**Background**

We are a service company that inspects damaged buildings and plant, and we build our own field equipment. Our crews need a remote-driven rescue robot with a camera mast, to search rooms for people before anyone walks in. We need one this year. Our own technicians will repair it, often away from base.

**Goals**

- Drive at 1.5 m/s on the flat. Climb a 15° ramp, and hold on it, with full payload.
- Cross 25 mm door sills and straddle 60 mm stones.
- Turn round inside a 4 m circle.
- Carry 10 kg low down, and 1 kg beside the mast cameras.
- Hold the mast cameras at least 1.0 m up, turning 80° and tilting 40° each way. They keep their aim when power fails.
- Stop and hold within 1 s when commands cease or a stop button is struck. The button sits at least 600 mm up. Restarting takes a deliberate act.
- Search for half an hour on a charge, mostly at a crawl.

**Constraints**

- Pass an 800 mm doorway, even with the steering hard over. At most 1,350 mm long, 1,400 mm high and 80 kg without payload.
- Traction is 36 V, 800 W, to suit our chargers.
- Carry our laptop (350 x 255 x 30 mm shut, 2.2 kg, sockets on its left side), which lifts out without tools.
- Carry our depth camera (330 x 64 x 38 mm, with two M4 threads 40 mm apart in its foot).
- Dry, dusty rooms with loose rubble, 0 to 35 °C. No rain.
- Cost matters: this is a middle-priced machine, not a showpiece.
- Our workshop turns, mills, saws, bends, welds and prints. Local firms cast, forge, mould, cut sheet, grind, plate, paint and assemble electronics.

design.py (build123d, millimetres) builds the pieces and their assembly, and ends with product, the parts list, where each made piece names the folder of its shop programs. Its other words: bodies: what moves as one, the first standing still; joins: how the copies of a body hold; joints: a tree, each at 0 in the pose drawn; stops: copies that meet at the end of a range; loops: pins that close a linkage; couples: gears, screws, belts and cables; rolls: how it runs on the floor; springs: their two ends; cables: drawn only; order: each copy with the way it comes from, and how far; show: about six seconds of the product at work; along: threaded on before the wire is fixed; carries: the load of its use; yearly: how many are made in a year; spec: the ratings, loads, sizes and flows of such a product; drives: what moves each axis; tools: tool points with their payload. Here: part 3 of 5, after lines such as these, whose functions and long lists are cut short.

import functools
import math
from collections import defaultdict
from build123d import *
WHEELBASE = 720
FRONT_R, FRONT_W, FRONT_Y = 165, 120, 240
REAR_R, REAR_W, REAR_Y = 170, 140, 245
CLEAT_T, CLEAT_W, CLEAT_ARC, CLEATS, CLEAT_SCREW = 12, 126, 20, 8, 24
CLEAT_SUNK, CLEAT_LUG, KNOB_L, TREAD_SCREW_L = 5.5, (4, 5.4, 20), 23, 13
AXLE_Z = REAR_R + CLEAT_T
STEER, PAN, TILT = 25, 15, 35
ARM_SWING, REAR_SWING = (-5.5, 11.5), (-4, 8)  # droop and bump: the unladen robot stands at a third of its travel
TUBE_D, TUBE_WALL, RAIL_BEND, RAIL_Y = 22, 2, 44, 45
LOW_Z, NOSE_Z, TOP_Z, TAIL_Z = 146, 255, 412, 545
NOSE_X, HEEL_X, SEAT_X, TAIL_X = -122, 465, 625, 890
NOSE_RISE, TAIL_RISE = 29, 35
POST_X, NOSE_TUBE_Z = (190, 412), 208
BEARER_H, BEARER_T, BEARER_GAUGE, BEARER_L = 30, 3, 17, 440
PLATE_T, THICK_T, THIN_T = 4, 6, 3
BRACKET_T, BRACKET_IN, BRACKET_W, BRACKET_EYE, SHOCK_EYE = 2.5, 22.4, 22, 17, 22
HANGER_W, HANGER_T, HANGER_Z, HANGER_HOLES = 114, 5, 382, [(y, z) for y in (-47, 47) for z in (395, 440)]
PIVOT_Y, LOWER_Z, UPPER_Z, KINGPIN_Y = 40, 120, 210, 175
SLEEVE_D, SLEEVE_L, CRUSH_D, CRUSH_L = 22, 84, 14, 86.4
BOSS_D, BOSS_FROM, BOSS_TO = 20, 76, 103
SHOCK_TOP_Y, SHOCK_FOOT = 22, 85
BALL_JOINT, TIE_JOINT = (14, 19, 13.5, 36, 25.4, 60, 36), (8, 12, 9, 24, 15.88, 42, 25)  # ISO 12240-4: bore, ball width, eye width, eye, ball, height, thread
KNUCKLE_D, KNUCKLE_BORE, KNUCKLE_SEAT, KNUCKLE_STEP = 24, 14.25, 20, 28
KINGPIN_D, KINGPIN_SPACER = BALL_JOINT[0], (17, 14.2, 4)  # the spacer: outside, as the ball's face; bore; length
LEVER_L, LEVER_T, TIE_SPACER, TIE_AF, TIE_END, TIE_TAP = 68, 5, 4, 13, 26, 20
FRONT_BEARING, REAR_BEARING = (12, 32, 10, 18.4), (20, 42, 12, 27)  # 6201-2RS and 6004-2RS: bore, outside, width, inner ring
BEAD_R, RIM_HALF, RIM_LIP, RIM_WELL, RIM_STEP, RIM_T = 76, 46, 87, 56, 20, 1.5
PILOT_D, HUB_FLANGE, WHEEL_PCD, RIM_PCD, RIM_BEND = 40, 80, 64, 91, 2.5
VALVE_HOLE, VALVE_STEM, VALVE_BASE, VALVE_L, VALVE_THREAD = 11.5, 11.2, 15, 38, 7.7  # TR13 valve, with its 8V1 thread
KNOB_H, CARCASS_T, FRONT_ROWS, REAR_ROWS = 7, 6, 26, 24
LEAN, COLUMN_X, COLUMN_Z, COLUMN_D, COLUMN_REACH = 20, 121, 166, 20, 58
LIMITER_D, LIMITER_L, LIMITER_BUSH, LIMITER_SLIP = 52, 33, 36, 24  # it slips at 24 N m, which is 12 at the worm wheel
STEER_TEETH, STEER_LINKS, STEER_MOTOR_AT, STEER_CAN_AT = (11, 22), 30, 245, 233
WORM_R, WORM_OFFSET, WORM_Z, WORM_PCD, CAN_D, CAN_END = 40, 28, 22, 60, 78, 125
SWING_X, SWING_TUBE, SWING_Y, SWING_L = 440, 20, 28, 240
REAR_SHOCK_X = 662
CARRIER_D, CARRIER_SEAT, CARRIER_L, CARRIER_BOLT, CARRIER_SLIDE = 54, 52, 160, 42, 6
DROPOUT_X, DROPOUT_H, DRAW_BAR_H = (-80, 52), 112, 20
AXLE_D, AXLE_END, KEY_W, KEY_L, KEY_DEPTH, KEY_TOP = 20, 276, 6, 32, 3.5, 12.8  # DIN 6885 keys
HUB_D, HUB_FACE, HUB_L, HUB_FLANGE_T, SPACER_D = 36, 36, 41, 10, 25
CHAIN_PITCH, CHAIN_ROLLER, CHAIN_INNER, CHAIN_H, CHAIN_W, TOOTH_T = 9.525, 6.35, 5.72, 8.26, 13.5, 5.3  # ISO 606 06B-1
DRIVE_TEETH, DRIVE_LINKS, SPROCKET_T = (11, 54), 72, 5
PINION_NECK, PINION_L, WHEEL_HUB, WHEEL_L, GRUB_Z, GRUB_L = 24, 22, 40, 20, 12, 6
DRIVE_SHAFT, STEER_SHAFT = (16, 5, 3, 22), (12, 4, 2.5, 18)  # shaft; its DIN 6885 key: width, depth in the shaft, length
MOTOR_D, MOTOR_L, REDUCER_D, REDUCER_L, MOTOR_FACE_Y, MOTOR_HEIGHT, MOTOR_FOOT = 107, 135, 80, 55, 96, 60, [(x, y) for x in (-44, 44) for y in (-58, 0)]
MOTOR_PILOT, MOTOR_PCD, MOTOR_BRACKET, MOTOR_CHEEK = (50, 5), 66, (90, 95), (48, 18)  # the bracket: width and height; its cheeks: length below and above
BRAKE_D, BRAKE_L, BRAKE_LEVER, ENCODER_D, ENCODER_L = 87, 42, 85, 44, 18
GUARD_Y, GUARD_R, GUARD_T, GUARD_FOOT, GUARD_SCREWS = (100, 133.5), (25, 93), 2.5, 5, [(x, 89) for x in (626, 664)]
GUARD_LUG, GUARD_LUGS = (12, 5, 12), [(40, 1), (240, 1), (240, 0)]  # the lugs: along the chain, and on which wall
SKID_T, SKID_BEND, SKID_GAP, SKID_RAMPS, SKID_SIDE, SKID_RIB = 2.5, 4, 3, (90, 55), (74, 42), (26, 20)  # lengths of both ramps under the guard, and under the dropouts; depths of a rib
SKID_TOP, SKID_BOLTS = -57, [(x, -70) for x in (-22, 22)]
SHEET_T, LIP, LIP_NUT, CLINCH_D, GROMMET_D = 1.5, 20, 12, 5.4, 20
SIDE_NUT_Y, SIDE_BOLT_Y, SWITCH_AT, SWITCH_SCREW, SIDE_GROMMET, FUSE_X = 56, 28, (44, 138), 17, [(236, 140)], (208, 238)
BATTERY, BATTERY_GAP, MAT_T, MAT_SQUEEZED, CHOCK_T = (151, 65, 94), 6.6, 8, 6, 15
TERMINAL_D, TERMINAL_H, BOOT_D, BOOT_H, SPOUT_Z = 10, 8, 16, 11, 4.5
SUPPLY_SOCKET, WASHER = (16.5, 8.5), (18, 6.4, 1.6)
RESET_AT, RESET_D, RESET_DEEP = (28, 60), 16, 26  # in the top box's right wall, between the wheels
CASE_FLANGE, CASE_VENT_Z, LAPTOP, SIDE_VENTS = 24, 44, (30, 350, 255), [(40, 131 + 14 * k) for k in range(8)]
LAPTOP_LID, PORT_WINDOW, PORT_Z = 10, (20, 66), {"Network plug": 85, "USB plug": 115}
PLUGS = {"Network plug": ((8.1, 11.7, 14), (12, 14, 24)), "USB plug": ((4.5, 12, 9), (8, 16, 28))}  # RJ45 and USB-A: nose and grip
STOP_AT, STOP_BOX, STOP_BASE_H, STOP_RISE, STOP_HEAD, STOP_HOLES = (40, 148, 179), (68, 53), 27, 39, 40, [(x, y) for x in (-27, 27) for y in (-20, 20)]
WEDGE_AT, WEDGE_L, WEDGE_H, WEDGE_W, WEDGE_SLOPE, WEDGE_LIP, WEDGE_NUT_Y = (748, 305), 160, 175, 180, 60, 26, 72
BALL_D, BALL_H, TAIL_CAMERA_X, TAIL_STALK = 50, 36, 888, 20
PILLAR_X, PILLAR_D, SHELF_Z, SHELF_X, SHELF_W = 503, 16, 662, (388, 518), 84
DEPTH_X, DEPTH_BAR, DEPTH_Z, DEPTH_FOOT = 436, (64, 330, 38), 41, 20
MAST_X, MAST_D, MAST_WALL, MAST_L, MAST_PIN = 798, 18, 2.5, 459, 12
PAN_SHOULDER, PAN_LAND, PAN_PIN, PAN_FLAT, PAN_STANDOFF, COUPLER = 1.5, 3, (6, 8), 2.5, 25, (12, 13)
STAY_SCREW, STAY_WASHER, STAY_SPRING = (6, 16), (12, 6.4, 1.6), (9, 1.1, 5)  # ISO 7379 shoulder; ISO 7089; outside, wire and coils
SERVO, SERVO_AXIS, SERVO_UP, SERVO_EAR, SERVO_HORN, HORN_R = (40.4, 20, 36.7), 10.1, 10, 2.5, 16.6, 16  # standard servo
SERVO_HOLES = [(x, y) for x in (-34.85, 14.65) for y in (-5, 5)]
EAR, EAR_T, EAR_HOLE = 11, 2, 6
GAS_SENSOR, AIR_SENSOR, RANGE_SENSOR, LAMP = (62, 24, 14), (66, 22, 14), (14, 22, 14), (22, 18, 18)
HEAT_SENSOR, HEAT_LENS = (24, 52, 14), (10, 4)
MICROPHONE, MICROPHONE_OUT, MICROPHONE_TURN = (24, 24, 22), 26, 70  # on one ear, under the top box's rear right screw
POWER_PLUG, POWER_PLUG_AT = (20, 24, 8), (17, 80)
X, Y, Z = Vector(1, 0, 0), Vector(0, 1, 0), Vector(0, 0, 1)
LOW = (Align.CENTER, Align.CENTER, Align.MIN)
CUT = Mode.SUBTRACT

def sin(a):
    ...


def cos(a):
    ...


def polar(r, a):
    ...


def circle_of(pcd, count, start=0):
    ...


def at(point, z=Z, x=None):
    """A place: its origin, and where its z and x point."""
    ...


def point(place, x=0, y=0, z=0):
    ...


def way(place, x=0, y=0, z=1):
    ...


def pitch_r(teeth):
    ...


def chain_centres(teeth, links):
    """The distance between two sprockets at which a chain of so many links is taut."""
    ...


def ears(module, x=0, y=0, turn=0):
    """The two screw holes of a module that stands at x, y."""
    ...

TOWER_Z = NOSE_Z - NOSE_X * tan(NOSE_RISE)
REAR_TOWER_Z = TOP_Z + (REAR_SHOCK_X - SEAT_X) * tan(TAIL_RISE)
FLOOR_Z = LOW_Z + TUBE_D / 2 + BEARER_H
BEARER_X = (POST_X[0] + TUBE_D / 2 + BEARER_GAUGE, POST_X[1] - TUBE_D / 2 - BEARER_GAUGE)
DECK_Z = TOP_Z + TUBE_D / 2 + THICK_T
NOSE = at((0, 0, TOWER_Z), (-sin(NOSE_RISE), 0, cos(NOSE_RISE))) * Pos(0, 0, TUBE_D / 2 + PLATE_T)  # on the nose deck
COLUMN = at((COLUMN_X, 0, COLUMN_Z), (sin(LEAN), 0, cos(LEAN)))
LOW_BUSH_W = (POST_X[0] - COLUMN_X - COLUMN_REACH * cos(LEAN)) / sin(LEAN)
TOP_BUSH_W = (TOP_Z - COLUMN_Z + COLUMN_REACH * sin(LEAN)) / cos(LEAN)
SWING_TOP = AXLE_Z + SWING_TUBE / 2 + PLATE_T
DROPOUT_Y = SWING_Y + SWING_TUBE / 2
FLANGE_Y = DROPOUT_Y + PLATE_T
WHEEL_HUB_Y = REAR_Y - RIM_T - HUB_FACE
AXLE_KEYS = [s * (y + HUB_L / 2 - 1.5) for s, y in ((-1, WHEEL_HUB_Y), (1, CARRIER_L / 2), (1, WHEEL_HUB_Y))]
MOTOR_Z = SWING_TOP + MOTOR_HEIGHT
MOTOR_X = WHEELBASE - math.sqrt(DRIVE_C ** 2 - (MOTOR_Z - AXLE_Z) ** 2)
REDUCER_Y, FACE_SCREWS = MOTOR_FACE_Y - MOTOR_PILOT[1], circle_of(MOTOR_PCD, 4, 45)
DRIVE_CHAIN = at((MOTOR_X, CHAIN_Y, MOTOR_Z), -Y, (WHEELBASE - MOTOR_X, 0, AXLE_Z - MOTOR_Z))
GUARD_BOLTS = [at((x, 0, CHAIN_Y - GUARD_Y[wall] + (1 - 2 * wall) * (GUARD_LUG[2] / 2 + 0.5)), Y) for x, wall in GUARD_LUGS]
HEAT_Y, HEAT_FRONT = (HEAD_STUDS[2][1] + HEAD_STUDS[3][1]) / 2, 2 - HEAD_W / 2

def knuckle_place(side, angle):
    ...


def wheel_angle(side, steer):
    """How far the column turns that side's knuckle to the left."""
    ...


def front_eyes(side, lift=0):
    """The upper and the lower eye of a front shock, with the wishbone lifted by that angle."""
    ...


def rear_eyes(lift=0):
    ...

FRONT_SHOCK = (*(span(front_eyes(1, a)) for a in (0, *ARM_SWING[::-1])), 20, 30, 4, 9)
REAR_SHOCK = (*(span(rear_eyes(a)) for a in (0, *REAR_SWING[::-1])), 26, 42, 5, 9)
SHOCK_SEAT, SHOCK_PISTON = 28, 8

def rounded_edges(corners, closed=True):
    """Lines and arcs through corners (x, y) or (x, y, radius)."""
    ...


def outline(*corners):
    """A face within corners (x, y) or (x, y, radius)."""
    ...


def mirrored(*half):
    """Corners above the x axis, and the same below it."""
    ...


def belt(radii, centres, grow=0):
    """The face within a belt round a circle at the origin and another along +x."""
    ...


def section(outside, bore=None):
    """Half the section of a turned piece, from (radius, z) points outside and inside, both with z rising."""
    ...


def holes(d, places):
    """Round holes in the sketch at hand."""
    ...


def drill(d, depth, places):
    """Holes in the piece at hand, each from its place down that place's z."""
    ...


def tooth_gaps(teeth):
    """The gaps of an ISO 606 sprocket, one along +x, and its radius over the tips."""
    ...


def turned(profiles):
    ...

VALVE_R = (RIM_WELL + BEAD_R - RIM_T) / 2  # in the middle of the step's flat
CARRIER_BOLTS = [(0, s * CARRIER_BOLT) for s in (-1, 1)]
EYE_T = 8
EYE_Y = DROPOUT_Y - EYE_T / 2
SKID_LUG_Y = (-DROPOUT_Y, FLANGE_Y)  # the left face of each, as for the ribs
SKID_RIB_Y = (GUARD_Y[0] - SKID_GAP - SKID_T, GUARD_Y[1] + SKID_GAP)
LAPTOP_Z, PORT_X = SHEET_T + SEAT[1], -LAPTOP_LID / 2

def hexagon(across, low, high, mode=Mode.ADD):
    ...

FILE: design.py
def make_outer_ring(bearing):
    """With its seals, which lie below its faces."""
    _, d, w, inner = bearing
    face = d / 2 - min(2.8, 0.23 * (d - inner))
    return turned(([(d / 2 - 0.3, 0), (d / 2, 0.3), (d / 2, w - 0.3), (d / 2 - 0.3, w)], [(face, 0), (face, 0.5), (inner / 2 + 0.05, 0.5), (inner / 2 + 0.05, w - 0.5), (face, w - 0.5), (face, w)]))


def make_rod_end(sizes):
    """The bore runs along y, the stud along -z."""
    d, _, wide, eye, ball, high, thread = sizes
    with BuildPart() as body:
        Cylinder(eye / 2, wide, rotation=(90, 0, 0))
        chamfer(body.edges().filter_by(GeomType.CIRCLE), 0.12 * wide)
        revolve(section([(0.4 * d, -high), (d / 2, 0.15 * d - high), (d / 2, thread - high), (0.51 * d, -(ball + eye) / 4)]), Axis.Z)
        Sphere(ball / 2 + 0.03, rotation=(90, 0, 0), mode=CUT)
    return body.part


def make_rod_ball(sizes):
    """The bore runs along z."""
    d, wide, _, _, ball, _, _ = sizes
    with BuildPart() as body:
        Sphere(ball / 2)
        Box(ball + 1, ball + 1, wide, mode=Mode.INTERSECT)
        Cylinder(d / 2 + 0.01, wide, mode=CUT)
    return body.part


def shock_end(profile, coil):
    """An eye along y at the origin and a spring seat, followed by that profile along z."""
    with BuildPart() as end:
        revolve(section([(6, 5), (6, SHOCK_SEAT - 7), (coil / 2, SHOCK_SEAT - 3), (coil / 2, SHOCK_SEAT), *profile]), Axis.Z)
        Cylinder(9, SHOCK_EYE, rotation=(90, 0, 0))
        Cylinder(4.05, BRACKET_IN, rotation=(90, 0, 0), mode=CUT)
    return end.part


def make_shock_body(shock):
    _, short, long, damper, coil, _, _ = shock
    top = SHOCK_SEAT + 12
    bottom = top + long - short + SHOCK_PISTON
    with BuildPart() as body:
        add(shock_end([(damper / 2, SHOCK_SEAT), (damper / 2, bottom + 30), (damper / 2 - 2, bottom + 32)], coil))
        drill(damper - 4, bottom - top, [(0, 0, bottom)])
        drill(8.1, 33, [(0, 0, bottom + 32)])
    return body.part


def make_shock_rod(shock):
    _, short, _, damper, coil, _, _ = shock
    tip, r = short - SHOCK_SEAT - 12, damper / 2 - 2.05
    return shock_end([(4, SHOCK_SEAT), (4, tip - SHOCK_PISTON), (r, tip - SHOCK_PISTON), (r, tip)], coil)


def make_shock_spring(shock):
    return make_coil(shock[0] - 2 * SHOCK_SEAT, *shock[4:])


def make_coil(length, coil, wire, coils):
    high = length - wire
    with BuildPart() as spring:
        with BuildLine() as path:
            Helix(high / coils, high, (coil - wire) / 2, center=(0, 0, wire / 2))
        with BuildSketch(Plane(path.line @ 0, z_dir=path.line % 0)):
            Circle(wire / 2)
        sweep(is_frenet=True)
    return spring.part


def cavity_section(r, w, flat, wall):
    return [(RIM_LIP + 4, RIM_HALF - wall, 6), (RIM_LIP + 22, w / 2 - wall, 20), (r - 17 - wall / 2, w / 2 - wall - 1, 14), (r - wall - 1, flat, 20)]


def tyre(r, w, flat, rows, knobs, pilots=()):
    """The tread is level to flat from its middle. knobs: place in the pitch, place across, length, width and slant of each knob of one pitch."""
    base, turn = r - KNOB_H, 180 / rows
    carcass = [(BEAD_R, RIM_HALF, 4), (RIM_LIP + 1, RIM_HALF, 6), (RIM_LIP + 20, w / 2, 26), (base - 10, w / 2, 16), (base, flat, 30)]
    inside = [(BEAD_R, RIM_HALF - CARCASS_T), *cavity_section(base, w, flat, CARCASS_T)]
    wall = Plane.XZ * outline(*mirrored(*carcass[::-1], *inside))
    tread = Plane.XZ * outline(*mirrored((base - 2, 0), (base - 2, flat), (base - 12, w / 2 - 7), (r - 30, w / 2 - 2), (r - 29, w / 2 + 1.5), (r - 13, w / 2 + 1.5, 12), (r, flat, 30))[1:])
    pitch = Solid.revolve(wall, 2 * turn, Axis.Z)
    crown = Solid.revolve(tread, 6 * turn, Axis.Z).rotate(Axis.Z, -2 * turn)
    blocks = [crown & Rot(0, 0, 2 * turn * k) * Pos(r - 14, 0, z) * Rot(slant, 0, 0) * Box(36, length, width) for k, z, length, width, slant in knobs]
    pitch = pitch.fuse(*blocks).solid()
    skins = []
    for piece in (pitch, pitch.cut(*pilots).solid() if pilots else pitch):
        skins.append([f for f in piece.faces() if not any(abs(f.center().dot(n)) < 1e-6 and abs(f.normal_at().dot(n)) > 0.999 for n in (Y, Y.rotate(Axis.Z, 2 * turn)))])
    return Solid(Shell([f.moved(Rot(0, 0, 2 * turn * k)) for k in range(rows) for f in skins[k % (rows // CLEATS) == 0]]))


FRONT_FLAT, REAR_FLAT = 22, 38


def make_front_tyre():
    return tyre(FRONT_R, FRONT_W, FRONT_FLAT, FRONT_ROWS, [(0.3, 0, 19, 18, 0)] + [k for s in (-1, 1) for k in ((0.67, s * 22, 18, 18, s * 16), (0.33, s * 51, 20, 28, 0))])


REAR_KNOB = 0.68 * 360 / REAR_ROWS  # where the knobs stand that take a cleat's screws


def make_rear_tyre():
    pilots = [Rot(0, 0, REAR_KNOB) * at((REAR_R, 0, s * CLEAT_SCREW), X) * Cylinder(1.8, 2 * KNOB_H) for s in (-1, 1)]
    return tyre(REAR_R, REAR_W, REAR_FLAT, REAR_ROWS, [(0.32, 0, 22, 20, 0)] + [k for s in (-1, 1) for k in ((0.68, s * CLEAT_SCREW, KNOB_L, 22, 0), (0.33, s * 59, 22, 32, 0))], pilots)


def make_inner_tube(r, w, flat):
    skin = lambda wall, low: outline(*mirrored((low, RIM_HALF - wall, 3), *cavity_section(r - KNOB_H, w, flat, wall)))
    with BuildPart() as tube:
        revolve(Plane.XZ * skin(CARCASS_T + 0.3, BEAD_R + 0.3), Axis.Z)
        with Locations((VALVE_R, 0, RIM_STEP - 8)):  # the tube swells into the well, up to its valve
            Cylinder(4.5, BEAD_R - VALVE_R + 1, rotation=(0, 90, 0), align=LOW)
        with Locations((VALVE_R, 0, RIM_STEP)):
            add(turned(([(VALVE_BASE / 2, -14), (VALVE_BASE / 2, 0, 1), (VALVE_STEM / 2, 0), (VALVE_STEM / 2, 14), (VALVE_THREAD / 2, 24), (VALVE_THREAD / 2, VALVE_L - 11),
                         (VALVE_THREAD / 2 + 1, VALVE_L - 11), (VALVE_THREAD / 2 + 1, VALVE_L, 2)], None)))  # with its cap
        revolve(Plane.XZ * skin(CARCASS_T + 1.5, BEAD_R + 1.5), Axis.Z, mode=CUT)
    return tube.part


def chain_pins(teeth, links):
    """The pins of a chain round a sprocket at the origin and a larger one along +x."""
    c, r1, r2 = chain_centres(teeth, links), pitch_r(teeth[0]), pitch_r(teeth[1])
    a = math.degrees(math.asin((r1 - r2) / c))
    run, wrap = c * cos(a) / CHAIN_PITCH, teeth[1] * (0.5 - a / 180)
    pins = []
    for k in range(links):
        if k < run:
            pins.append(Vector(polar(r1, 90 - a)) + Vector(polar(k * CHAIN_PITCH, -a)))
        elif k < run + wrap:
            pins.append(Vector(c, 0) + Vector(polar(r2, 90 - a - (k - run) * 360 / teeth[1])))
        elif k < 2 * run + wrap:
            pins.append(Vector(c, 0) + Vector(polar(r2, a - 90)) - Vector(polar((k - run - wrap) * CHAIN_PITCH, a)))
        else:
            pins.append(Vector(polar(r1, a - 90 - (k - 2 * run - wrap) * 360 / teeth[0])))
    return pins


def gap_angles(teeth, links):
    """Where a tooth gap of each sprocket must point, to take a roller."""
    pins, c = chain_pins(teeth, links), chain_centres(teeth, links)
    return [math.degrees(math.atan2(p.Y, p.X)) for p in (min(pins, key=lambda p: p.X), max(pins, key=lambda p: p.X) - X * c)]


def make_chain(teeth, links):
    pins = chain_pins(teeth, links)
    with BuildPart() as chain:
        with BuildSketch(*[Plane.XY.offset(z) for z in (CHAIN_INNER / 2, -CHAIN_W / 2 + 1)]):
            for grow, mode in ((CHAIN_H / 2, Mode.ADD), (-CHAIN_H / 2, CUT)):
                add(belt([pitch_r(n) for n in teeth], chain_centres(teeth, links), grow), mode=mode)
        extrude(amount=(CHAIN_W - CHAIN_INNER) / 2 - 1)
        with Locations(*pins):
            Cylinder(CHAIN_ROLLER / 2 - 0.1, CHAIN_INNER)
            Cylinder(1.64, CHAIN_W)
    return chain.part


def make_pinion(teeth, shaft):
    """The keyway and a gap point along +x, the hub along +z, the set screw along +y. Beside the teeth, the hub is no thicker than the chain allows."""
    (gaps, tips), (bore, key, depth, _) = tooth_gaps(teeth), shaft
    hub, end = bore / 2 + GRUB_L, PINION_L - TOOTH_T / 2
    with BuildPart() as pinion:
        with BuildSketch():
            Circle(tips)
            add(gaps, mode=CUT)
        extrude(amount=TOOTH_T / 2, both=True)
        Cylinder(PINION_NECK / 2, end, align=LOW)
        with Locations((0, 0, CHAIN_W / 2 + 1)):
            Cylinder(hub, end - CHAIN_W / 2 - 1, align=LOW)
        Cylinder(bore / 2, 2 * PINION_L, mode=CUT)
        Box(bore / 2 + key - depth + 0.3, key, 2 * PINION_L, align=(Align.MIN, Align.CENTER, Align.CENTER), mode=CUT)
        drill(5, hub, [at((0, hub, GRUB_Z), Y)])
    return pinion.part


def make_column_sprocket():
    """It has no key: the torque limiter's linings grip its faces."""
    gaps, tips = tooth_gaps(STEER_TEETH[1])
    with BuildPart() as sprocket:
        with BuildSketch():
            Circle(tips)
            add(gaps, rotation=COLUMN_GAP, mode=CUT)
            holes(LIMITER_BUSH + 0.1, [(0, 0)])
        extrude(amount=TOOTH_T / 2, both=True)
    return sprocket.part


def make_torque_limiter():
    """Along +z: adjusting nut, disc spring, pressure plate, a lining on each side of the sprocket, flange and hub. The keyway points along +x, the set screw along +y."""
    r, face, end = LIMITER_D / 2, TOOTH_T / 2, WHEEL_L - TOOTH_T / 2
    start = end - LIMITER_L
    clamp = [(LIMITER_BUSH / 2, face), (r - 1, face), (r - 1, face + 2), (r, face + 2), (r, face + 5)]
    nut = [(15, start), (15, start + 1), (r - 4, start + 1), (r - 4, -face - 6.5), (r - 1, -face - 5)]
    with BuildPart() as limiter:
        revolve(section([*nut, *[(x, -z) for x, z in clamp[::-1]], *clamp, (WHEEL_HUB / 2, face + 5), (WHEEL_HUB / 2, end)], [(COLUMN_D / 2, start), (COLUMN_D / 2, end)]), Axis.Z)
        with Locations((0, 0, start)), PolarLocations(r - 4, 4, 45):
            Box(5, 5, 5, align=LOW, mode=CUT)  # for a hook spanner
        with Locations((KEY_TOP / 2, 0, 0)):
            Box(KEY_TOP, KEY_W, 2 * LIMITER_L, mode=CUT)
        drill(5, WHEEL_HUB / 2, [at((0, WHEEL_HUB / 2, GRUB_Z), Y)])
    return limiter.part


def make_motor_shaft(length, sizes):
    """An output shaft along +z with its key."""
    d, key, depth, key_l = sizes
    with BuildPart() as shaft:
        revolve(section([(d / 2 - 0.01, -20), (d / 2 - 0.01, length - 0.6), (d / 2 - 0.6, length)]), Axis.Z)
        with BuildSketch(Plane((d / 2 - depth, 0, length - 2 - key_l / 2), x_dir=Z, z_dir=X)):
            SlotOverall(key_l, key - 0.02)
        extrude(amount=key)
    return shaft.part


def make_drive_motor():
    """Reducer and motor along -z from the end of the reducer's pilot; the foot lies toward +x."""
    front, back, r, (pilot, face) = -REDUCER_L, -REDUCER_L - MOTOR_L, MOTOR_D / 2, MOTOR_PILOT
    with BuildPart() as motor:
        revolve(section([(r - 5, back), (r, back + 5), (r, back + 18), (r - 1, back + 18), (r - 1, front - 16), (r, front - 16), (r, front - 4), (r - 4, front),
                         (REDUCER_D / 2, front), (REDUCER_D / 2, -face - 1), (REDUCER_D / 2 - 1, -face), (pilot / 2, -face), (pilot / 2, -1), (pilot / 2 - 1, 0)]), Axis.Z)
        with BuildSketch(Plane.XY.offset(-168)):
            add(outline(*mirrored((MOTOR_HEIGHT, 54), (MOTOR_HEIGHT - 8, 54), (MOTOR_HEIGHT - 8, 32), (36, 32))))
        extrude(amount=86)
        drill(6, 8, [at((MOTOR_HEIGHT, -x, y - MOTOR_FACE_Y), X) for x, y in MOTOR_FOOT])
        drill(6, 12, [(*p, -face) for p in FACE_SCREWS])
        drill(DRIVE_SHAFT[0] + 0.04, 20.2, [(0, 0, 0)])
    return motor.part

def make_motor_brake():
    """Springs clamp a disc on the motor's own shaft unless the coil is fed; the lever, toward -x, frees it by hand. It lies along -z from the motor's end shield."""
    r, pivot = BRAKE_D / 2, -24
    with BuildPart() as brake:
        with BuildSketch(Plane.XY.offset(pivot)):
            Circle(r + 5)
            Circle(r + 1, mode=CUT)
            with Locations((5, 0)):
                Rectangle(BRAKE_D, 2 * BRAKE_D, align=(Align.MIN, Align.CENTER), mode=CUT)
        extrude(amount=5, both=True)
        with Locations((0, 0, pivot)):
            Cylinder(3, BRAKE_D + 6, rotation=(90, 0, 0))
        with Locations(at((-r - 3, 0, pivot), -X)):
            add(turned(([(3, 0), (3, BRAKE_LEVER - r - 21), (6, BRAKE_LEVER - r - 19), (6, BRAKE_LEVER - r - 3, 4)], None)))
        revolve(section([(r - 1, -BRAKE_L), (r, 1 - BRAKE_L), (r, -17), (r - 1, -17), (r - 1, -6), (r, -6), (r, 0)]), Axis.Z)
    return brake.part


def make_motor_encoder():
    return turned(([(ENCODER_D / 2 - 2, -ENCODER_L), (ENCODER_D / 2, 2 - ENCODER_L), (ENCODER_D / 2, 0)], None))


def make_steering_gearbox():
    """It stands on three bosses on z = 0, its shaft points down, and its can along +x."""
    with BuildPart() as box:
        revolve(section([(12, -2), (12, 5), (WORM_R - 4, 5), (WORM_R, 9), (WORM_R, 30), (WORM_R - 4, 34), (14, 34), (12, 38)]), Axis.Z)
        with Locations((0, 0, 34)), PolarLocations(WORM_R / 2 + 4, 6):
            Box(20, 3, 4)  # ribs
        with Locations(*circle_of(WORM_PCD, 3, 90)):
            Cylinder(5.5, 8, align=LOW)
        with Locations(at((0, -WORM_OFFSET, WORM_Z), X)):
            add(turned(([(11, -44), (15, -40), (15, 26), (20, 41), (CAN_D / 2 - 2, 41), (CAN_D / 2 - 2, 48)], None)))
        drill(6, 12, [at((x, y, 0), -Z) for x, y in circle_of(WORM_PCD, 3, 90)])
        drill(STEER_SHAFT[0] + 0.04, 22.2, [at((0, 0, -2), -Z)])
    return box.part


def make_steering_can():
    return turned(([(CAN_D / 2 + 1, 48), (CAN_D / 2 + 1, 52), (CAN_D / 2, 52), (CAN_D / 2, CAN_END - 3, 9), (11, CAN_END - 2), (9, CAN_END)], None))


def make_servo_case():
    """The ears' underside lies on z = 0, the output on the z axis, the long end toward -x."""
    middle = SERVO_AXIS - SERVO[0] / 2
    with BuildPart() as case:
        with BuildSketch(Plane.XY.offset(SERVO_UP)), Locations((middle, 0)):
            RectangleRounded(SERVO[0], SERVO[1], 1)
        extrude(amount=-SERVO[2])
        with BuildSketch():
            with Locations((middle, 0)):
                RectangleRounded(SERVO[0] + 16, SERVO[1], 1.6)
            holes(3.2, SERVO_HOLES)  # the bores of its eyelets
        extrude(amount=SERVO_EAR)
        with Locations((0, 0, SERVO_UP)):
            Cylinder(6.5, 1.6, align=LOW)
        drill(6, 12, [(0, 0, SERVO_UP + 1.6)])
    return case.part


def make_servo_horn():
    """The output with its aluminium horn, whose arms lie along y."""
    with BuildPart() as horn:
        with BuildSketch(Plane.XY.offset(SERVO_HORN)):
            SlotCenterToCenter(2 * HORN_R, 7, rotation=90)
            holes(3, circle_of(2 * HORN_R, 2, 90))
        extrude(amount=-3)
        revolve(section([(2.96, 0), (2.96, SERVO_UP + 1.7), (5, SERVO_UP + 1.7), (5, SERVO_HORN)]), Axis.Z)
    return horn.part


COUPLER_END = SERVO_UP + 1.7 + COUPLER[1]
COUPLER_SCREW = at((COUPLER[0] / 2, 0, COUPLER_END - 4), X)


def make_pan_horn():
    """The output with a splined coupler for a 6 mm shaft, and a hole for its set screw."""
    with BuildPart() as horn:
        revolve(section([(2.96, 0), (2.96, COUPLER_END - COUPLER[1]), (COUPLER[0] / 2, COUPLER_END - COUPLER[1]), (COUPLER[0] / 2, COUPLER_END)]), Axis.Z)
        drill(PAN_PIN[0], PAN_PIN[1], [(0, 0, COUPLER_END)])
        drill(3, COUPLER[0] / 2, [COUPLER_SCREW])
    return horn.part


def make_module(sizes, fins=0, nose=0):
    """An electric unit on z = 0, with fins on its top or a nose below."""
    length, width, height = sizes
    with BuildPart() as module:
        with BuildSketch():
            RectangleRounded(length, width, 2)
        extrude(amount=height)
        chamfer(module.edges().group_by(Axis.Z)[-1], 1)
        with BuildSketch():
            RectangleRounded(length + 2 * EAR, 12, 3)
            holes(4.5, ears(sizes))
        extrude(amount=EAR_T)
        if fins:
            with Locations((0, 0, height)), GridLocations(0, (width - 4) / fins, 1, fins):
                Box(length - 8, (width - 4) / fins / 2, height / 2, mode=CUT)
        if nose:
            Cylinder(6, 2 * nose)
    return module.part


def make_thermal_sensor():
    """It lies on z = 0 between two ears, and looks along -x."""
    (wide, deep, high), (lens, barrel) = HEAT_SENSOR, HEAT_LENS
    with BuildPart() as sensor:
        with BuildSketch(), Locations((HEAT_FRONT + deep / 2, 0)):
            RectangleRounded(deep, wide, 2)
        extrude(amount=high)
        chamfer(sensor.edges().group_by(Axis.Z)[-1], 1)
        with BuildSketch():
            RectangleRounded(12, wide + 2 * EAR, 3)
            holes(4.5, ears(HEAT_SENSOR, turn=90))
        extrude(amount=EAR_T)
        with Locations(at((HEAT_FRONT, 0, high / 2), -X)):
            add(turned(([(lens / 2, 0), (lens / 2, barrel)], [(0, 0), (0, barrel - 1), (lens / 2 - 2, barrel - 1), (lens / 2 - 1, barrel)])))
    return sensor.part


def make_microphone():
    """Listens for victims. Its origin is the hole in its ear."""
    length, width, height = MICROPHONE
    with BuildPart() as microphone:
        with BuildSketch(), Locations((MICROPHONE_OUT, 0)):
            RectangleRounded(length, width, 4)
        extrude(amount=height)
        chamfer(microphone.edges().group_by(Axis.Z)[-1], 2)
        with BuildSketch():
            with Locations((MICROPHONE_OUT / 2 - EAR_HOLE, 0)):
                RectangleRounded(MICROPHONE_OUT, 12, 3)
            holes(4.5, [(0, 0)])
        extrude(amount=EAR_T)
        drill(2, 2, [(MICROPHONE_OUT + x, y, height) for x, y in circle_of(10, 6)])  # for the sound
    return microphone.part


def make_lamp():
    """A round lamp that shines along -x, on a foot with two ears."""
    length, width, height = LAMP
    with BuildPart() as lamp:
        with BuildSketch():
            RectangleRounded(length + 2 * EAR, 12, 3)
            holes(4.5, ears(LAMP))
        extrude(amount=EAR_T)
        with Locations(at((length / 2, 0, height / 2 + 1), -X)):
            add(turned(([(width / 2 - 2, 0), (width / 2, 2), (width / 2, length)], [(0, 0), (0, length - 2), (width / 2 - 1.5, length - 2), (width / 2 - 1.5, length)])))
    return lamp.part


def make_lamp_knob():
    """It dims the lamp."""
    return turned(([(3, 0), (3, 4), (7, 6), (7, 20, 5)], None))


TERMINALS = [(-BATTERY[0] / 2 + 14, s * 16, BATTERY[2]) for s in (-1, 1)]


def make_battery():
    with BuildPart() as battery:
        with BuildSketch():
            RectangleRounded(BATTERY[0], BATTERY[1], 3)
        extrude(amount=BATTERY[2])
        with Locations(*TERMINALS):  # each with its ring lug and M5 bolt
            Cylinder(TERMINAL_D / 2, TERMINAL_H, align=LOW)
    return battery.part


def make_terminal_boot():
    """Stretched over a terminal; the cable leaves by its spout, along +x."""
    r = TERMINAL_D / 2 - 0.2
    with BuildPart() as boot:
        with Locations(at((0, 0, SPOUT_Z), X)):
            Cylinder(4, BOOT_D, align=LOW)
        revolve(section([(BOOT_D / 2, 0), (BOOT_D / 2, BOOT_H, 2)]), Axis.Z)
        drill(2 * r, TERMINAL_H + 0.5, [at((0, 0, 0), -Z)])
        drill(5.2, BOOT_D, [at((BOOT_D, 0, SPOUT_Z), X)])
    return boot.part


def panel_flange():
    """The flange of a unit that bears on a wall's inside at z = 0, on the piece at hand."""
    flange = Face(Wire(rounded_edges([(a * (SWITCH_SCREW + 6), b * 6, 5) for a, b in ((-1, -1), (1, -1), (1, 1), (-1, 1))])))
    extrude(flange, amount=7, dir=-Z)
    drill(4, 7, [(s * SWITCH_SCREW, 0) for s in (-1, 1)])


def make_main_switch():
    with BuildPart() as switch:
        revolve(section([(14, -30), (14, 0), (9.8, 0), (9.8, 9)]), Axis.Z)
        panel_flange()
    return switch.part


def make_charging_socket():
    """For 36 V: round, with a keyway."""
    with BuildPart() as socket:
        revolve(section([(14, -20), (14, 0), (9.8, 0), (9.8, 9)]), Axis.Z)
        panel_flange()
        drill(4.5, 12, [(s * 4.5, 0, 9) for s in (-1, 1)])
        drill(3, 9, [(0, 9, 9)])
    return socket.part


def make_supply_socket():
    """For 12 V: flat, so that the plug of the 36 V charger cannot enter it."""
    wide, high = SUPPLY_SOCKET
    with BuildPart() as socket:
        with Locations((0, 0, -20)):
            Box(wide, high, 26, align=LOW)
        panel_flange()
        with Locations(*[(s * wide / 4, 0, 6) for s in (-1, 1)]):
            Box(wide / 2 - 2, high - 2.5, 20, mode=CUT)
    return socket.part


def make_switch_key():
    with BuildPart() as key:
        with Locations((0, 0, 9)):
            Cylinder(8, 5, align=LOW)
            Box(18, 5, 18, align=LOW)
        fillet(key.edges().filter_by(Axis.Y).group_by(Axis.Z)[-1], 4)
    return key.part


def make_stop_base():
    """With its contact block, and its cable gland toward +x."""
    side, wall = STOP_BOX[0], 2.5
    with BuildPart() as base:
        with BuildSketch():
            RectangleRounded(side, side, 5)
        extrude(amount=STOP_BASE_H)
        with BuildSketch(Plane.XY.offset(wall)):
            RectangleRounded(side - 2 * wall, side - 2 * wall, 3)
            Rectangle(38, 20, mode=CUT)
        extrude(amount=STOP_BASE_H, mode=CUT)
        with Locations(at((side / 2, 0, STOP_BASE_H / 2), X)):
            Cylinder(9, 16, align=LOW)
        drill(4.2, 16 + wall, [at((side / 2 + 16, 0, STOP_BASE_H / 2), X)])
        drill(4.5, wall, [(*p, wall) for p in STOP_HOLES])
    return base.part


def make_stop_body():
    """The lid, with its four captive screws and the button's collar."""
    side, high = STOP_BOX
    with BuildPart() as lid:
        with BuildSketch(Plane.XY.offset(STOP_BASE_H)):
            RectangleRounded(side, side, 5)
        extrude(amount=high - STOP_BASE_H)
        fillet(lid.edges().group_by(Axis.Z)[-1], 2)
        with BuildSketch(Plane.XY.offset(STOP_BASE_H)):
            RectangleRounded(side - 5, side - 5, 3)
        extrude(amount=high - STOP_BASE_H - 2.5, mode=CUT)
        revolve(section([(14.75, high), (14.75, high + 10), (13.5, high + 11)]), Axis.Z)
        drill(6, 1.5, [(x, y, high) for x, y in circle_of((side - 13) / cos(45), 4, 45)])
    return lid.part


def make_stop_head():
    low, top = STOP_BOX[1] + 11, STOP_BOX[1] + STOP_RISE
    return turned(([(9, low), (9, low + 9), (STOP_HEAD / 2, low + 9), (STOP_HEAD / 2, top, 9)], None))


def make_reset_button():
    """Its head lies on a wall's outside at z = 0."""
    r = RESET_D / 2
    return turned(([(r - 1, -RESET_DEEP), (r - 1, -15), (r, -15), (r, 0), (r + 1, 0), (r + 1, 1.4), (r + 0.4, 2), (6.3, 2), (6.3, 1), (6, 1), (6, 2.3)], None))


def make_reset_nut():
    with BuildPart() as nut:
        hexagon(RESET_D + 2, 0, 3)
        drill(RESET_D, 3, [(0, 0, 3)])
    return nut.part


def port(plug):
    """Where a plug enters the laptop."""
    return at((PORT_X, LAPTOP[1] / 2, PORT_Z[plug]), Y)


def make_laptop():
    """Shut, and standing on its hinge edge, with its base toward -x and its sockets toward +y."""
    with BuildPart() as laptop:
        with BuildSketch(Plane.YZ), Locations((0, LAPTOP[2] / 2)):
            RectangleRounded(LAPTOP[1], LAPTOP[2], 10)
        extrude(amount=LAPTOP[0] / 2, both=True)
        chamfer(laptop.faces().filter_by(Axis.X).edges(), 3)
        with Locations((LAPTOP[0] / 2 - LAPTOP_LID, 0, LAPTOP[2])):
            Box(1, LAPTOP[1], 4, mode=CUT)  # between lid and base
        for plug, (nose, _) in PLUGS.items():
            with Locations(port(plug) * Pos(0, 0, -nose[2])):
                Box(*nose, align=LOW, mode=CUT)
    return laptop.part


def make_plug(nose, grip):
    with BuildPart() as plug:
        Box(*grip, align=LOW)
        fillet(plug.edges().filter_by(Axis.Z), 2)
        with Locations((0, 0, -nose[2])):
            Box(*nose, align=LOW)
    return plug.part


def make_ball_camera():
    """On its foot, tapped M5; it looks along -x."""
    with BuildPart() as camera:
        revolve(section([(13, 0), (13, 4), (6, 8), (6, BALL_H - 20)]), Axis.Z)
        with Locations((0, 0, BALL_H)):
            Sphere(BALL_D / 2)
        drill(26, 6, [at((-BALL_D / 2, 0, BALL_H), -X)])
        drill(5, 11, [at((0, 0, 0), -Z)])
    return camera.part


def make_lens_ring():
    return turned(([(12.9, 0), (12.9, 7), (11.5, 8.5)], [(9, 0), (9, 6), (10, 8.5)]))


def make_lens(d):
    return turned(([(d / 2, 0), (d / 2, 2), (d / 5, 3.2)], None))


DEPTH_EYES = (-16, 16, 70)


def make_depth_camera():
    """The bar on its neck and foot; it looks along -x."""
    deep, wide, high = DEPTH_BAR
    with BuildPart() as camera:
        with BuildSketch(Plane.XY.offset(DEPTH_Z)):
            add(outline(*mirrored((deep / 2, wide / 2 - 12, 5), (-deep / 2, wide / 2, 3))))
        extrude(amount=high)
        fillet(camera.edges().group_by(Axis.Z)[-1] + camera.edges().group_by(Axis.Z)[0], 2)
        with BuildSketch():
            RectangleRounded(84, 78, 8)
        extrude(amount=8)
        with BuildSketch(Plane.XY.offset(8)):
            RectangleRounded(84, 78, 8)
        with BuildSketch(Plane.XY.offset(DEPTH_Z - 14)), Locations((10, 0)):
            RectangleRounded(44, 44, 8)
        loft()
        with Locations((10, 0, DEPTH_Z - 14)):
            Cylinder(12, 14, align=LOW)
        drill(17, 4, [at((-deep / 2, y, DEPTH_Z + high / 2), -X) for y in DEPTH_EYES])
        drill(4, 10, [at((0, s * DEPTH_FOOT, 0), -Z) for s in (-1, 1)])
    return camera.part


def make_power_plug():
    """A plug in its socket."""
    with BuildPart() as plug:
        Box(*POWER_PLUG, align=LOW)
        chamfer(plug.edges().filter_by(Axis.Y).group_by(Axis.X)[0], 2.5)
        with Locations((0, 0, POWER_PLUG[2])):
            Box(POWER_PLUG[0], 0.6, 1, mode=CUT)
    return plug.part


def make_inertial_sensor():
    with BuildPart() as sensor:
        with BuildSketch():
            RectangleRounded(22, 36, 2)
        extrude(amount=8)
        chamfer(sensor.edges().group_by(Axis.Z)[-1], 1)
    return sensor.part


# ---- Where each copy stands, what it moves with, and the order in which it goes in
PLACES, BODIES, JOINS = defaultdict(list), defaultdict(list, frame=[]), []
JOINTS, LOOPS, STOPS, SPRINGS = [], [], [], []
FLIP = Rot(180, 0, 0)
SIDES = {-1: "left", 1: "right"}


def fit(piece, place, body="frame"):
    """Sets a copy of a piece in its place, and gives its name."""
    PLACES[piece].append(place)
    BODIES[body].append(f"{piece}-{len(PLACES[piece])}")
    return BODIES[body][-1]


def plain(v):
    return [round(c, 4) for c in v]


def joint(name, kind, on, where, axis, limits=None, **more):
    JOINTS.append({"name": name, "type": kind, "on": on, "moves": name, "at": plain(where), "axis": plain(axis), **({"range": limits} if limits else {}), **more})


class Steps(list):
    def put(self, copies, towards=None, travel=0, weld=(), press=(), glue=(), **more):
        """One step; the first copy is joined to those named under weld, press or glue."""
        copies = [copies] if isinstance(copies, str) else copies
        self.append({"put": copies, **({"from": plain(towards), "travel": travel} if towards else {}), **more})
        JOINS.extend([copies[0], other, kind] for kind, others in (("weld", weld), ("press", press), ("glue", glue)) for other in others)
        return copies[0]

    def drive(self, piece, places, body="frame", travel=None, aside=None, **joins):
        """Screws, nuts and other round pieces, each down the z of its place; in close quarters they come from aside first.

        A screw that has no lock nut gets medium thread locker; one that touches acrylic or a plastic housing has a nylon patch instead, and goes in dry.
        """
        length = piece.rpartition("x")[2]
        travel = travel or (int(length) + (10 if aside else 2) if length.isdigit() else 16)
        ways = defaultdict(list)
        for place in places:
            ways[tuple(plain(way(place)))].append(fit(piece, place, body))
        for towards, copies in ways.items():
            self.put(copies, path=[plain(move) for move in (Vector(towards) * travel, *aside)]) if aside else self.put(copies, towards, travel)
            JOINS.extend([copy, other, kind] for kind, other in joins.items() for copy in copies)
        return [copy for copies in ways.values() for copy in copies]

    def bolt(self, screw, nut, places, grip, body="frame", aside=None):
        self.drive(screw, places, body, aside=aside)
        self.drive(nut, [p * Pos(0, 0, -grip) * FLIP for p in places], body, max(16, int(screw.rpartition("x")[2]) - grip + 2), aside)

    def take(self, name, steps, towards=None, travel=0, **more):
        """What was built aside."""
        self.append({"group": name, "steps": steps})
        self.put("@" + name, towards, travel, **more)

    def clinch(self, sheet, places, aside=None):
        """Nuts in the far face of a sheet, behind the places of their screws."""
        self.drive("Clinch nut", [p * Pos(0, 0, -SHEET_T) * FLIP for p in places], travel=6, aside=aside, press=sheet)

    def grommets(self, places):
        for place in places:
            self.put(fit("Grommet", place), way(place), 10)

    def module(self, piece, sizes, place, screw="Button screw M4x6", grip=0, body="frame", travel=30, path=None):
        name = self.put(fit(piece, place, body), path=path) if path else self.put(fit(piece, place, body), way(place), travel)
        places = [place * Pos(*p, EAR_T) for p in ears(sizes)]
        self.bolt(screw, "Lock nut M4", places, grip + EAR_T, body) if grip else self.drive(screw, places, body)
        return name

    def panel_unit(self, pieces, place, path):
        """From inside a box, and screwed from outside."""
        self.put([fit(piece, place) for piece in pieces], path=path)
        self.drive("Button screw M4x8", [place * Pos(s * SWITCH_SCREW, 0, SHEET_T) for s in (-1, 1)])

    def washer_screw(self, screw, places, aside=None, body="frame"):
        self.drive("Large washer", places, body, 25 if aside else 4, aside)
        self.drive(screw, [place * Pos(0, 0, WASHER[2]) for place in places], body, aside=aside)

    def tilt_servo(self, place, horn_place):
        pair = [fit("Servo", place, "pan"), fit("Servo horn", horn_place, "tilt")]
        self.put(pair, way(place), 40)
        self.drive("Button screw M3x6", [place * Pos(*p, SERVO_EAR) for p in SERVO_HOLES], "pan", 8.5)
        return pair

    def stay(self, place):
        """Outside a head cheek. The spring presses it between two nylon washers with 45 N: both stays hold 2 x 2 x 0.2 x 45 N x 27 mm = 0.97 N m, and the laden head asks 0.76 nose down on a ramp of 15 degrees."""
        t = STAY_WASHER[2]
        for piece, z in (("Friction washer", t + THIN_T), ("Washer M6", 2 * t + THIN_T), ("Stay spring", 3 * t + THIN_T)):
            self.drive(piece, [place * Pos(0, 0, z)], "pan")
        return self.drive("Stay screw", [place], "pan", 28)[0]

    def camera(self, place, screw, grip, body="frame"):
        eye = place * at((6 - BALL_D / 2, 0, BALL_H), -X)
        self.put([fit("Ball camera", place, body), fit("Lens ring", eye, body), fit("Lens", eye, body)], way(place), 30)
        self.drive(screw, [place * Pos(0, 0, -grip) * FLIP], body)

    def bushes(self, sleeve, place, body):
        """Two bushes in a pivot sleeve, and the crush tube that they turn on."""
        self.drive("Pivot bush", [place * turn * Pos(0, 0, SLEEVE_L / 2) for turn in (Pos(), FLIP)], body, press=sleeve)
        self.put(fit("Crush tube", place * Pos(0, 0, -CRUSH_L / 2)), way(place), 100)

    def bearing(self, size, housing, place, towards, inner_body, outer_body):
        self.put([fit(f"Bearing {size} outer ring", place, outer_body), fit(f"Bearing {size} inner ring", place, inner_body)], towards, 20, press=[housing])


ORDER = Steps()


def shock(name, kind, sizes, eyes, bolt, arm):
    """A coil-over shock between two eyes, with its joints. It gives its three copies."""
    down = (eyes[1] - eyes[0]).normalized()
    top, foot = at(eyes[0], down, bolt.cross(down)), at(eyes[1], -down, down.cross(bolt))
    copies = [fit(f"{kind} shock body", top, f"{name} damper"), fit(f"{kind} shock rod", foot, f"{name} shock"), fit(f"{kind} shock spring", top * Pos(0, 0, SHOCK_SEAT), f"{name} damper")]
    next(j for j in JOINTS if j["name"] == arm)["holds_by"] = [copies[2], copies[1]]
    joint(f"{name} damper", "hinge", "frame", eyes[0], bolt)
    joint(f"{name} shock", "slide", f"{name} damper", eyes[0], down, [sizes[1] - sizes[0], sizes[2] - sizes[0]])
    LOOPS.append({"between": [f"{name} shock", arm], "at": plain(eyes[1]), "axis": plain(bolt)})
    SPRINGS.append({"copy": copies[2], "from": [f"{name} damper", plain(point(top, z=SHOCK_SEAT))], "to": [f"{name} shock", plain(point(foot, z=SHOCK_SEAT))]})
    return copies


def eye_bolt(steps, eye, bolt, body, aside=None):
    steps.bolt("Cap screw M8x40", "Lock nut M8", [at(eye + bolt * (BRACKET_IN / 2 + BRACKET_T), bolt)], BRACKET_IN + 2 * BRACKET_T, body, aside)


def pivot_bolt(centre, axis):
    ORDER.bolt("Hex bolt M10x110", "Lock nut M10", [at(centre + axis * (CRUSH_L / 2 + PLATE_T), axis)], CRUSH_L + 2 * PLATE_T)  # 25 N m


def weld_frame():
    """MIG fillet welds, in a jig; the crush tubes are bolted between bulkheads and pivot plates while they are welded.

    It gives the copies that later pieces are pressed into.
    """
    halves = {}
    for side in SIDES:
        steps = halves[side] = ORDER if side < 0 else Steps()
        rail = steps.put(fit("Rail", Pos(0, side * RAIL_Y, 0)))
        for x in POST_X:
            steps.put(fit("Post", Pos(x, side * RAIL_Y, LOW_Z)), weld=[rail], path=[[HEEL_X + 30 - x, 0, 0], [0, 0, -20], [0, 60, 0]])
    rails, low, top = ["Rail-1", "Rail-2"], point(COLUMN, COLUMN_REACH, 0, LOW_BUSH_W), point(COLUMN, COLUMN_REACH, 0, TOP_BUSH_W)
    tubes = [ORDER.put(fit("Cross tube", at((x, -RAIL_Y, z), Y, run)), Y, 40, weld=ends) for x, z, run, ends in (
        (NOSE_X, NOSE_TUBE_Z, Z, rails), (0, TOWER_Z, way(NOSE, 1, 0, 0), rails), (low.X, low.Z, Z, ["Post-1", "Post-3"]), (top.X, top.Z, X, rails), (REAR_SHOCK_X, REAR_TOWER_Z, (cos(TAIL_RISE), 0, sin(TAIL_RISE)), rails))]
    for s in (-1, 1):
        ORDER.put(fit("Bulkhead", at((s * CRUSH_L / 2, 0, LOWER_Z), X * s, Y * s)), Y, 60, weld=rails)
    ORDER.take("right side", halves[1], Y, 60)
    for k, side in enumerate(SIDES):
        ORDER.put(fit("Pivot plate", at((SWING_X, side * (CRUSH_L + PLATE_T) / 2 + PLATE_T / 2, AXLE_Z), -Y, X)), X, 80, weld=[rails[k], f"Post-{2 * k + 2}"])
        ORDER.put(fit("Shock bracket", at((0, side * SHOCK_TOP_Y, TOWER_Z - TUBE_D / 2), -Z, Y)), -Z, 30, weld=[tubes[1]])
    ORDER.put(fit("Shock bracket", at((REAR_SHOCK_X, 0, REAR_TOWER_Z - TUBE_D / 2), -Z, X)), -Z, 30, weld=[tubes[4]])
    plates = [ORDER.put(fit(piece, COLUMN * Pos(0, 0, w - THICK_T / 2)), way(COLUMN), 40, weld=[tube]) for piece, w, tube in (("Low column plate", LOW_BUSH_W, tubes[2]), ("Top column plate", TOP_BUSH_W, tubes[3]))]
    ORDER.put(fit("Steering stop", COLUMN * at((0, THICK_T / 2, 0), -Y, X)), -way(COLUMN), 60, weld=[plates[0], tubes[2]])
    for k, (x, turn) in enumerate(zip(BEARER_X, (180, 0))):
        ORDER.put(fit("Bearer", Pos(x, 0, FLOOR_Z) * Rot(0, 0, turn) * Pos(BEARER_GAUGE, 0, 0) * Rot(0, 180, 0)), -Y, 300, weld=[*rails, f"Post-{k + 1}", f"Post-{k + 3}"])
    ORDER.put(fit("Nose deck", NOSE), way(NOSE), 30, weld=rails)
    ORDER.put(fit("Deck", Pos(PILLAR_X, 0, DECK_Z - THICK_T)), Z, 30, weld=rails)
    ORDER.put(fit("Hanger", at((WEDGE_AT[0] - HANGER_T, 0, HANGER_Z), X, Y)), -Z, 40, weld=rails)
    ORDER.put(fit("Tail plate", Pos(MAST_X, 0, TAIL_Z + TUBE_D / 2)), Z, 30, weld=rails)
    for side in SIDES:
        for x, z in ((HEEL_X, LOW_Z), (TAIL_X, TAIL_Z)):
            ORDER.drive("Tube plug", [at((x, side * RAIL_Y, z), X)], press=rails[side > 0])
    return plates


def fit_camera_post():
    ORDER.put(fit("Camera post", Pos(PILLAR_X, 0, DECK_Z)), Z, 30)
    ORDER.washer_screw("Cap screw M6x16", [at((PILLAR_X, 0, DECK_Z - THICK_T), -Z)])


def fit_depth_camera():
    steps, place = Steps(), Pos(DEPTH_X, 0, SHELF_Z + PLATE_T)
    steps.put(fit("Camera shelf", Pos(PILLAR_X, 0, SHELF_Z)))
    lenses = [fit("Depth lens", place * at((4 - DEPTH_BAR[0] / 2, y, DEPTH_Z + DEPTH_BAR[2] / 2), -X)) for y in DEPTH_EYES]
    camera = steps.put([fit("Depth camera", place), *lenses], Z, 30, glue=lenses)  # the lenses come fixed in the camera
    steps.drive("Button screw M4x12", [place * at((0, s * DEPTH_FOOT, -PLATE_T), -Z) for s in (-1, 1)])
    steps.put(fit("Inertial sensor", place * Pos(6, -24, DEPTH_Z + DEPTH_BAR[2])), Z, 20, glue=[camera])  # on foam tape
    ORDER.take("depth camera", steps, Z, 30)
    ORDER.washer_screw("Cap screw M6x16", [Pos(PILLAR_X, 0, SHELF_Z + PLATE_T)])


def fit_wheel(place, kind, body, tyre_turn=0):
    """Tyre and tube between two rim halves, on the hub whose pilot is the z of place. The halves have their own bolts, so a wheel comes off inflated (0.5 bar)."""
    steps, tread = Steps(), place * Rot(0, 0, tyre_turn)
    casing = steps.put([fit(f"{kind} tyre", tread, body), fit(f"{kind} inner tube", place, body)])
    for turn in (Pos(), FLIP):
        steps.put(fit("Rim half", place * turn, body), way(place * turn), 80)
    steps.bolt("Button screw M5x12", "Lock nut M5", [place * Pos(*p, RIM_T) for p in circle_of(RIM_PCD, 4)], 2 * RIM_T, body)
    cleats = [tread * Rot(0, 0, REAR_KNOB + 360 * k / CLEATS) for k in range(CLEATS * (kind == "Rear"))]
    for cleat in cleats:
        steps.put(fit("Cleat", cleat, body), way(cleat, 1, 0, 0), 20, glue=[casing])
        steps.drive("Tread screw", [cleat * at((AXLE_Z - CLEAT_SUNK, 0, s * CLEAT_SCREW), X) for s in (-1, 1)], body, 20)
    ORDER.take(f"{body} {len(PLACES['Rim half']) // 2}", steps, way(place), 120)
    ORDER.drive("Cap screw M8x16" if kind == "Front" else "Cap screw M8x12", [place * Pos(*p, RIM_T) for p in circle_of(WHEEL_PCD, 4, 45)], body)


def fit_swing_arm():
    """It gives the direction of the axle's keys, and the copies that the couples and drives name."""
    arm, axle, steps = "swing arm", "rear axle", Steps()
    pivot, centre = at((SWING_X, 0, AXLE_Z), Y), Vector(WHEELBASE, 0, AXLE_Z)
    joint(arm, "hinge", "frame", pivot.position, -Y, list(REAR_SWING))
    joint(axle, "hinge", arm, centre, -Y)
    sleeve = steps.put(fit("Pivot sleeve", pivot * Pos(0, 0, -SLEEVE_L / 2), arm))
    tubes = [steps.put(fit("Swing tube", Pos(SWING_X, s * SWING_Y, AXLE_Z), arm), X, 30, weld=[sleeve]) for s in SIDES]
    plate = steps.put(fit("Motor plate", Pos(MOTOR_X, 0, SWING_TOP - PLATE_T), arm), Z, 30, weld=tubes)
    steps.put(fit("Shock bracket", Pos(REAR_SHOCK_X, 0, SWING_TOP), arm), Z, 30, weld=[plate])
    bracket = Pos(MOTOR_X, REDUCER_Y, SWING_TOP)
    steps.put(fit("Motor bracket", bracket, arm), Z, 30, weld=[plate])  # tacked with the motor bolted in as a gauge
    dropouts = [steps.put(fit("Skid dropout", at(centre + Y * (s * (DROPOUT_Y + PLATE_T / 2) + PLATE_T / 2), -Y, X), arm), Y * s, 20, weld=[tube]) for s, tube in zip(SIDES, tubes)]
    bars = [at(centre + Vector(DROPOUT_X[1], 0, z), X, Y) for _, z in CARRIER_BOLTS]
    for bar in bars:  # the carrier is bolted in as a gauge while these are welded
        steps.put(fit("Draw bar", bar, arm), X, 20, weld=dropouts)
    steps.bushes(sleeve, pivot, arm)
    steps.put([fit("Eye bolt", at(centre + Vector(0, s * EYE_Y, z), Y, X), arm) for s in SIDES for _, z in CARRIER_BOLTS], -X, 40)

    carrier, tube = Steps(), at(centre - Y * CARRIER_L / 2, Y)
    housing = carrier.put(fit("Carrier", tube, arm))
    for s in SIDES:
        carrier.put(fit("Carrier flange", at(centre + Y * s * FLANGE_Y, Y * s, X), arm), Y * s, 50, weld=[housing])
    carrier.bearing(6004, housing, tube, -Y, axle, arm)
    carrier.put(fit("Carrier spacer", tube * Pos(0, 0, REAR_BEARING[2]), axle), Y, CARRIER_L)
    carrier.bearing(6004, housing, tube * Pos(0, 0, CARRIER_L - REAR_BEARING[2]), Y, axle, arm)
    steps.take("carrier", carrier, X, 120)
    for s in SIDES:
        for _, z in CARRIER_BOLTS:
            steps.bolt("Cap screw M8x30", "Lock nut M8", [at(centre + Vector(0, s * (FLANGE_Y + THICK_T), z), Y * s)], THICK_T + PLATE_T + EYE_T, arm, [Z * 2 * z])
    steps.drive("Lock nut M6", [bar * Pos(s * EYE_Y, 0, PLATE_T) for bar in bars for s in SIDES], arm)

    chain, gaps = DRIVE_CHAIN, gap_angles(DRIVE_TEETH, DRIVE_LINKS)
    pinion, keyed = chain * Rot(0, 0, gaps[0]), way(chain * Rot(0, 0, gaps[1]), 1, 0, 0)
    steps.put(fit("Rear axle", at(centre, Y, keyed), axle), Y, 400)

    def key(y):
        steps.put(fit("Key 32", at(centre + Y * y + keyed * (AXLE_D / 2 - KEY_DEPTH), keyed, Y), axle), keyed, 10)

    hub, place = Steps(), at(centre + Y * CARRIER_L / 2, Y, keyed)
    hub.put(fit("Axle hub", place, axle))
    hub.put(fit("Axle sprocket", place * Pos(0, 0, HUB_FACE), axle), Y, 20)
    hub.drive("Cap screw M8x16", [place * Pos(*p, HUB_FACE + SPROCKET_T) for p in circle_of(WHEEL_PCD, 4, 45)], axle)
    key(AXLE_KEYS[1])
    steps.take("axle sprocket", hub, Y, 220)
    for s, spacer, start in ((-1, "Long spacer", 0), (1, "Axle spacer", HUB_L)):
        steps.put(fit(spacer, at(centre + Y * s * (CARRIER_L / 2 + start), Y * s, keyed), axle), Y * s, 220)
        key(AXLE_KEYS[1 + s])
        steps.put(fit("Axle hub", at(centre + Y * s * WHEEL_HUB_Y, Y * s, keyed), axle), Y * s, 90)
        end = at(centre + Y * s * (WHEEL_HUB_Y + HUB_L), Y * s)
        steps.drive("Axle washer", [end], axle, 40)
        steps.drive("Lock nut M16", [end * Pos(0, 0, 3)], axle, 40)  # 80 N m

    face, motor = Vector(MOTOR_X, MOTOR_FACE_Y, MOTOR_Z), Steps()
    shield = at(face - Y * (REDUCER_L + MOTOR_L), Y, -Z)
    drive = [fit("Drive motor", at(face, Y, -Z), arm), fit("Drive motor shaft", at(face, Y, way(pinion, 1, 0, 0)), "drive shaft")]
    joint("drive shaft", "hinge", arm, face, -Y)
    motor.put(drive + [fit("Motor brake", shield, arm), fit("Motor encoder", shield * Pos(0, 0, -BRAKE_L), arm)])
    motor.put(fit("Drive pinion", pinion, "drive shaft"), Y, 40)
    motor.drive("Set screw M5x6", [pinion * at((0, DRIVE_SHAFT[0] / 2 + GRUB_L, GRUB_Z), Y)], "drive shaft")
    steps.take("drive motor", motor, path=[[0, -36, 0], [0, 0, 150]])
    steps.drive("Button screw M6x12", [bracket * at((x, THIN_T, MOTOR_HEIGHT + z), Y) for x, z in FACE_SCREWS], arm)
    steps.washer_screw("Cap screw M6x16", [at((MOTOR_X + x, y, SWING_TOP - PLATE_T), -Z) for x, y in MOTOR_FOOT], body=arm)  # on bare steel, as those of the face are
    steps.put(fit("Drive chain", chain, arm), in_place="wound")  # closed by a joining link
    steps.put(fit("Lower guard", chain, arm), way(chain, 0, -1, 0), 120)
    steps.bolt("Button screw M5x16", "Lock nut M5", [Pos(*p, SWING_TOP) for p in GUARD_SCREWS], PLATE_T + GUARD_FOOT, arm)
    steps.put(fit("Upper guard", chain, arm), way(chain, 0, 1, 0), 120)
    steps.bolt("Button screw M4x16", "Lock nut M4", [chain * p * Pos(0, 0, GUARD_LUG[1]) for p in GUARD_BOLTS], 2 * GUARD_LUG[1], arm)
    skid = Steps()  # its lugs are tacked while they are bolted to the dropouts
    trough = skid.put(fit("Skid", Pos(centre), arm))
    for piece, places, t in (("Skid lug", SKID_LUG_Y, THIN_T), ("Skid rib", SKID_RIB_Y, SKID_T)):
        for y in places:
            skid.put(fit(piece, at(centre + Y * (y + t), -Y, X), arm), Z, 30, weld=[trough])
    steps.take("skid", skid, -Z, 70)
    for y, towards, aside in ((FLANGE_Y + THIN_T, Y, [Z * 24, X * 150]), (-FLANGE_Y, -Y, None)):
        bolts = [at(centre + Vector(x, y, z), towards) for x, z in SKID_BOLTS]
        steps.drive("Hex bolt M8x20", bolts, arm, 34, aside)
        steps.drive("Lock nut M8", [p * Pos(0, 0, -PLATE_T - THIN_T) * FLIP for p in bolts], arm, 24, [X * -20, Z * 40 - X * 50, X * -110, Z * -120])

    eyes = rear_eyes()
    copies = shock("rear", "Rear", REAR_SHOCK, eyes, Y, arm)
    STOPS.extend({"joint": arm, "at": end, "between": copies[:2]} for end in REAR_SWING)
    steps.put(copies, Z, 60)
    eye_bolt(steps, eyes[1], Y, arm, [Z * 160])
    ORDER.take(arm, steps, path=[[45, 0, 0], [0, 0, -45], [500, 0, 0]])
    pivot_bolt(pivot.position, -Y)
    eye_bolt(ORDER, eyes[0], -Y, "frame")
    return keyed, drive


def fit_wishbone(side, z, body):
    steps, place = Steps(), at((0, side * PIVOT_Y, z), Z, Y * side)
    pivot, boss = place * at((0, 0, 0), Y), place * at((0, 0, 0), X, Y)
    sleeve = steps.put(fit("Pivot sleeve", pivot * Pos(0, 0, -SLEEVE_L / 2), body))
    tube = steps.put(fit("Wishbone tube", place, body), Y * side, 20, weld=[sleeve])
    nose = steps.put(fit("Wishbone boss", boss, body), Y * side, 20, weld=[tube])
    if z == LOWER_Z:
        steps.put(fit("Shock bracket", place * Pos(SHOCK_FOOT, 0, BOSS_D / 2), body), Z, 20, weld=[nose])
    steps.bushes(sleeve, pivot, body)
    end, ball = Steps(), Vector(0, side * KINGPIN_Y, z)
    end.put([fit("Ball joint", at(ball, Y * side, X), body), fit("Ball joint ball", Pos(ball), f"{SIDES[side]} knuckle")])
    end.put(fit("Jam nut M14", boss * Pos(0, 0, BOSS_TO), body), -Y * side, 40)
    steps.take(body + " joint", end, Y * side, 35)
    ORDER.take(body, steps, *((-Z, 60) if z == LOWER_Z else (Y * side, 60)))
    pivot_bolt(place.position, X)

def fit_front_arms(side):
    name = SIDES[side]
    lower, upper, knuckle, wheel = (f"{name} {b}" for b in ("arm", "upper arm", "knuckle", "wheel"))
    place, eyes = knuckle_place(side, wheel_angle(side, STEER)), front_eyes(side)
    joint(lower, "hinge", "frame", (0, side * PIVOT_Y, LOWER_Z), X * side, list(ARM_SWING))
    joint(upper, "hinge", "frame", (0, side * PIVOT_Y, UPPER_Z), X * side)
    joint(knuckle, "ball", lower, (0, side * KINGPIN_Y, LOWER_Z), Z)
    joint(wheel, "hinge", knuckle, place.position, way(place, 0, -1, 0))
    LOOPS.append({"between": [upper, knuckle], "type": "ball", "at": [0, side * KINGPIN_Y, UPPER_Z], "axis": [0, 0, 1]})
    fit_wishbone(side, UPPER_Z, upper)
    copies = shock(name, "Front", FRONT_SHOCK, eyes, X, lower)
    STOPS.extend({"joint": lower, "at": end, "between": copies[:2]} for end in ARM_SWING)
    ORDER.put(copies, (eyes[1] - eyes[0]).normalized(), 200)
    eye_bolt(ORDER, eyes[0], -X, "frame")
    fit_wishbone(side, LOWER_Z, lower)
    eye_bolt(ORDER, eyes[1], -X, lower)


def fit_knuckle(side):
    """It gives the place of the stub axle."""
    steps, knuckle, place = Steps(), f"{SIDES[side]} knuckle", knuckle_place(side, wheel_angle(side, STEER))
    stub = place * at((0, 0, 0), Y * side, Z)
    post = steps.put(fit("Knuckle post", place, knuckle))
    steps.put(fit("Stub axle", stub, knuckle), way(stub), 20, weld=[post])
    steps.put(fit("Steering lever", place * Pos(0, 0, KNUCKLE_STEP + LEVER_T / 2) * Rot(90 + 90 * side, 0, 0) * Pos(0, 0, -LEVER_T / 2), knuckle), Z, 20, weld=[post])
    ORDER.take(knuckle, steps, way(stub), 60)
    grip = UPPER_Z - LOWER_Z + BALL_JOINT[1]
    over, under = place * Pos(0, 0, grip / 2), place * Pos(0, 0, -grip / 2) * FLIP
    ORDER.drive("Kingpin spacer", [over], knuckle, 20)  # with one at each end, head and nut clear the eyes through all the ball joints' 15 degrees
    ORDER.drive("Cap screw M14x140", [over * Pos(0, 0, KINGPIN_SPACER[2])], knuckle)
    ORDER.drive("Kingpin spacer", [under], knuckle, 30)
    ORDER.drive("Lock nut M14", [under * Pos(0, 0, KINGPIN_SPACER[2])], knuckle, 26)  # 40 N m
    return stub
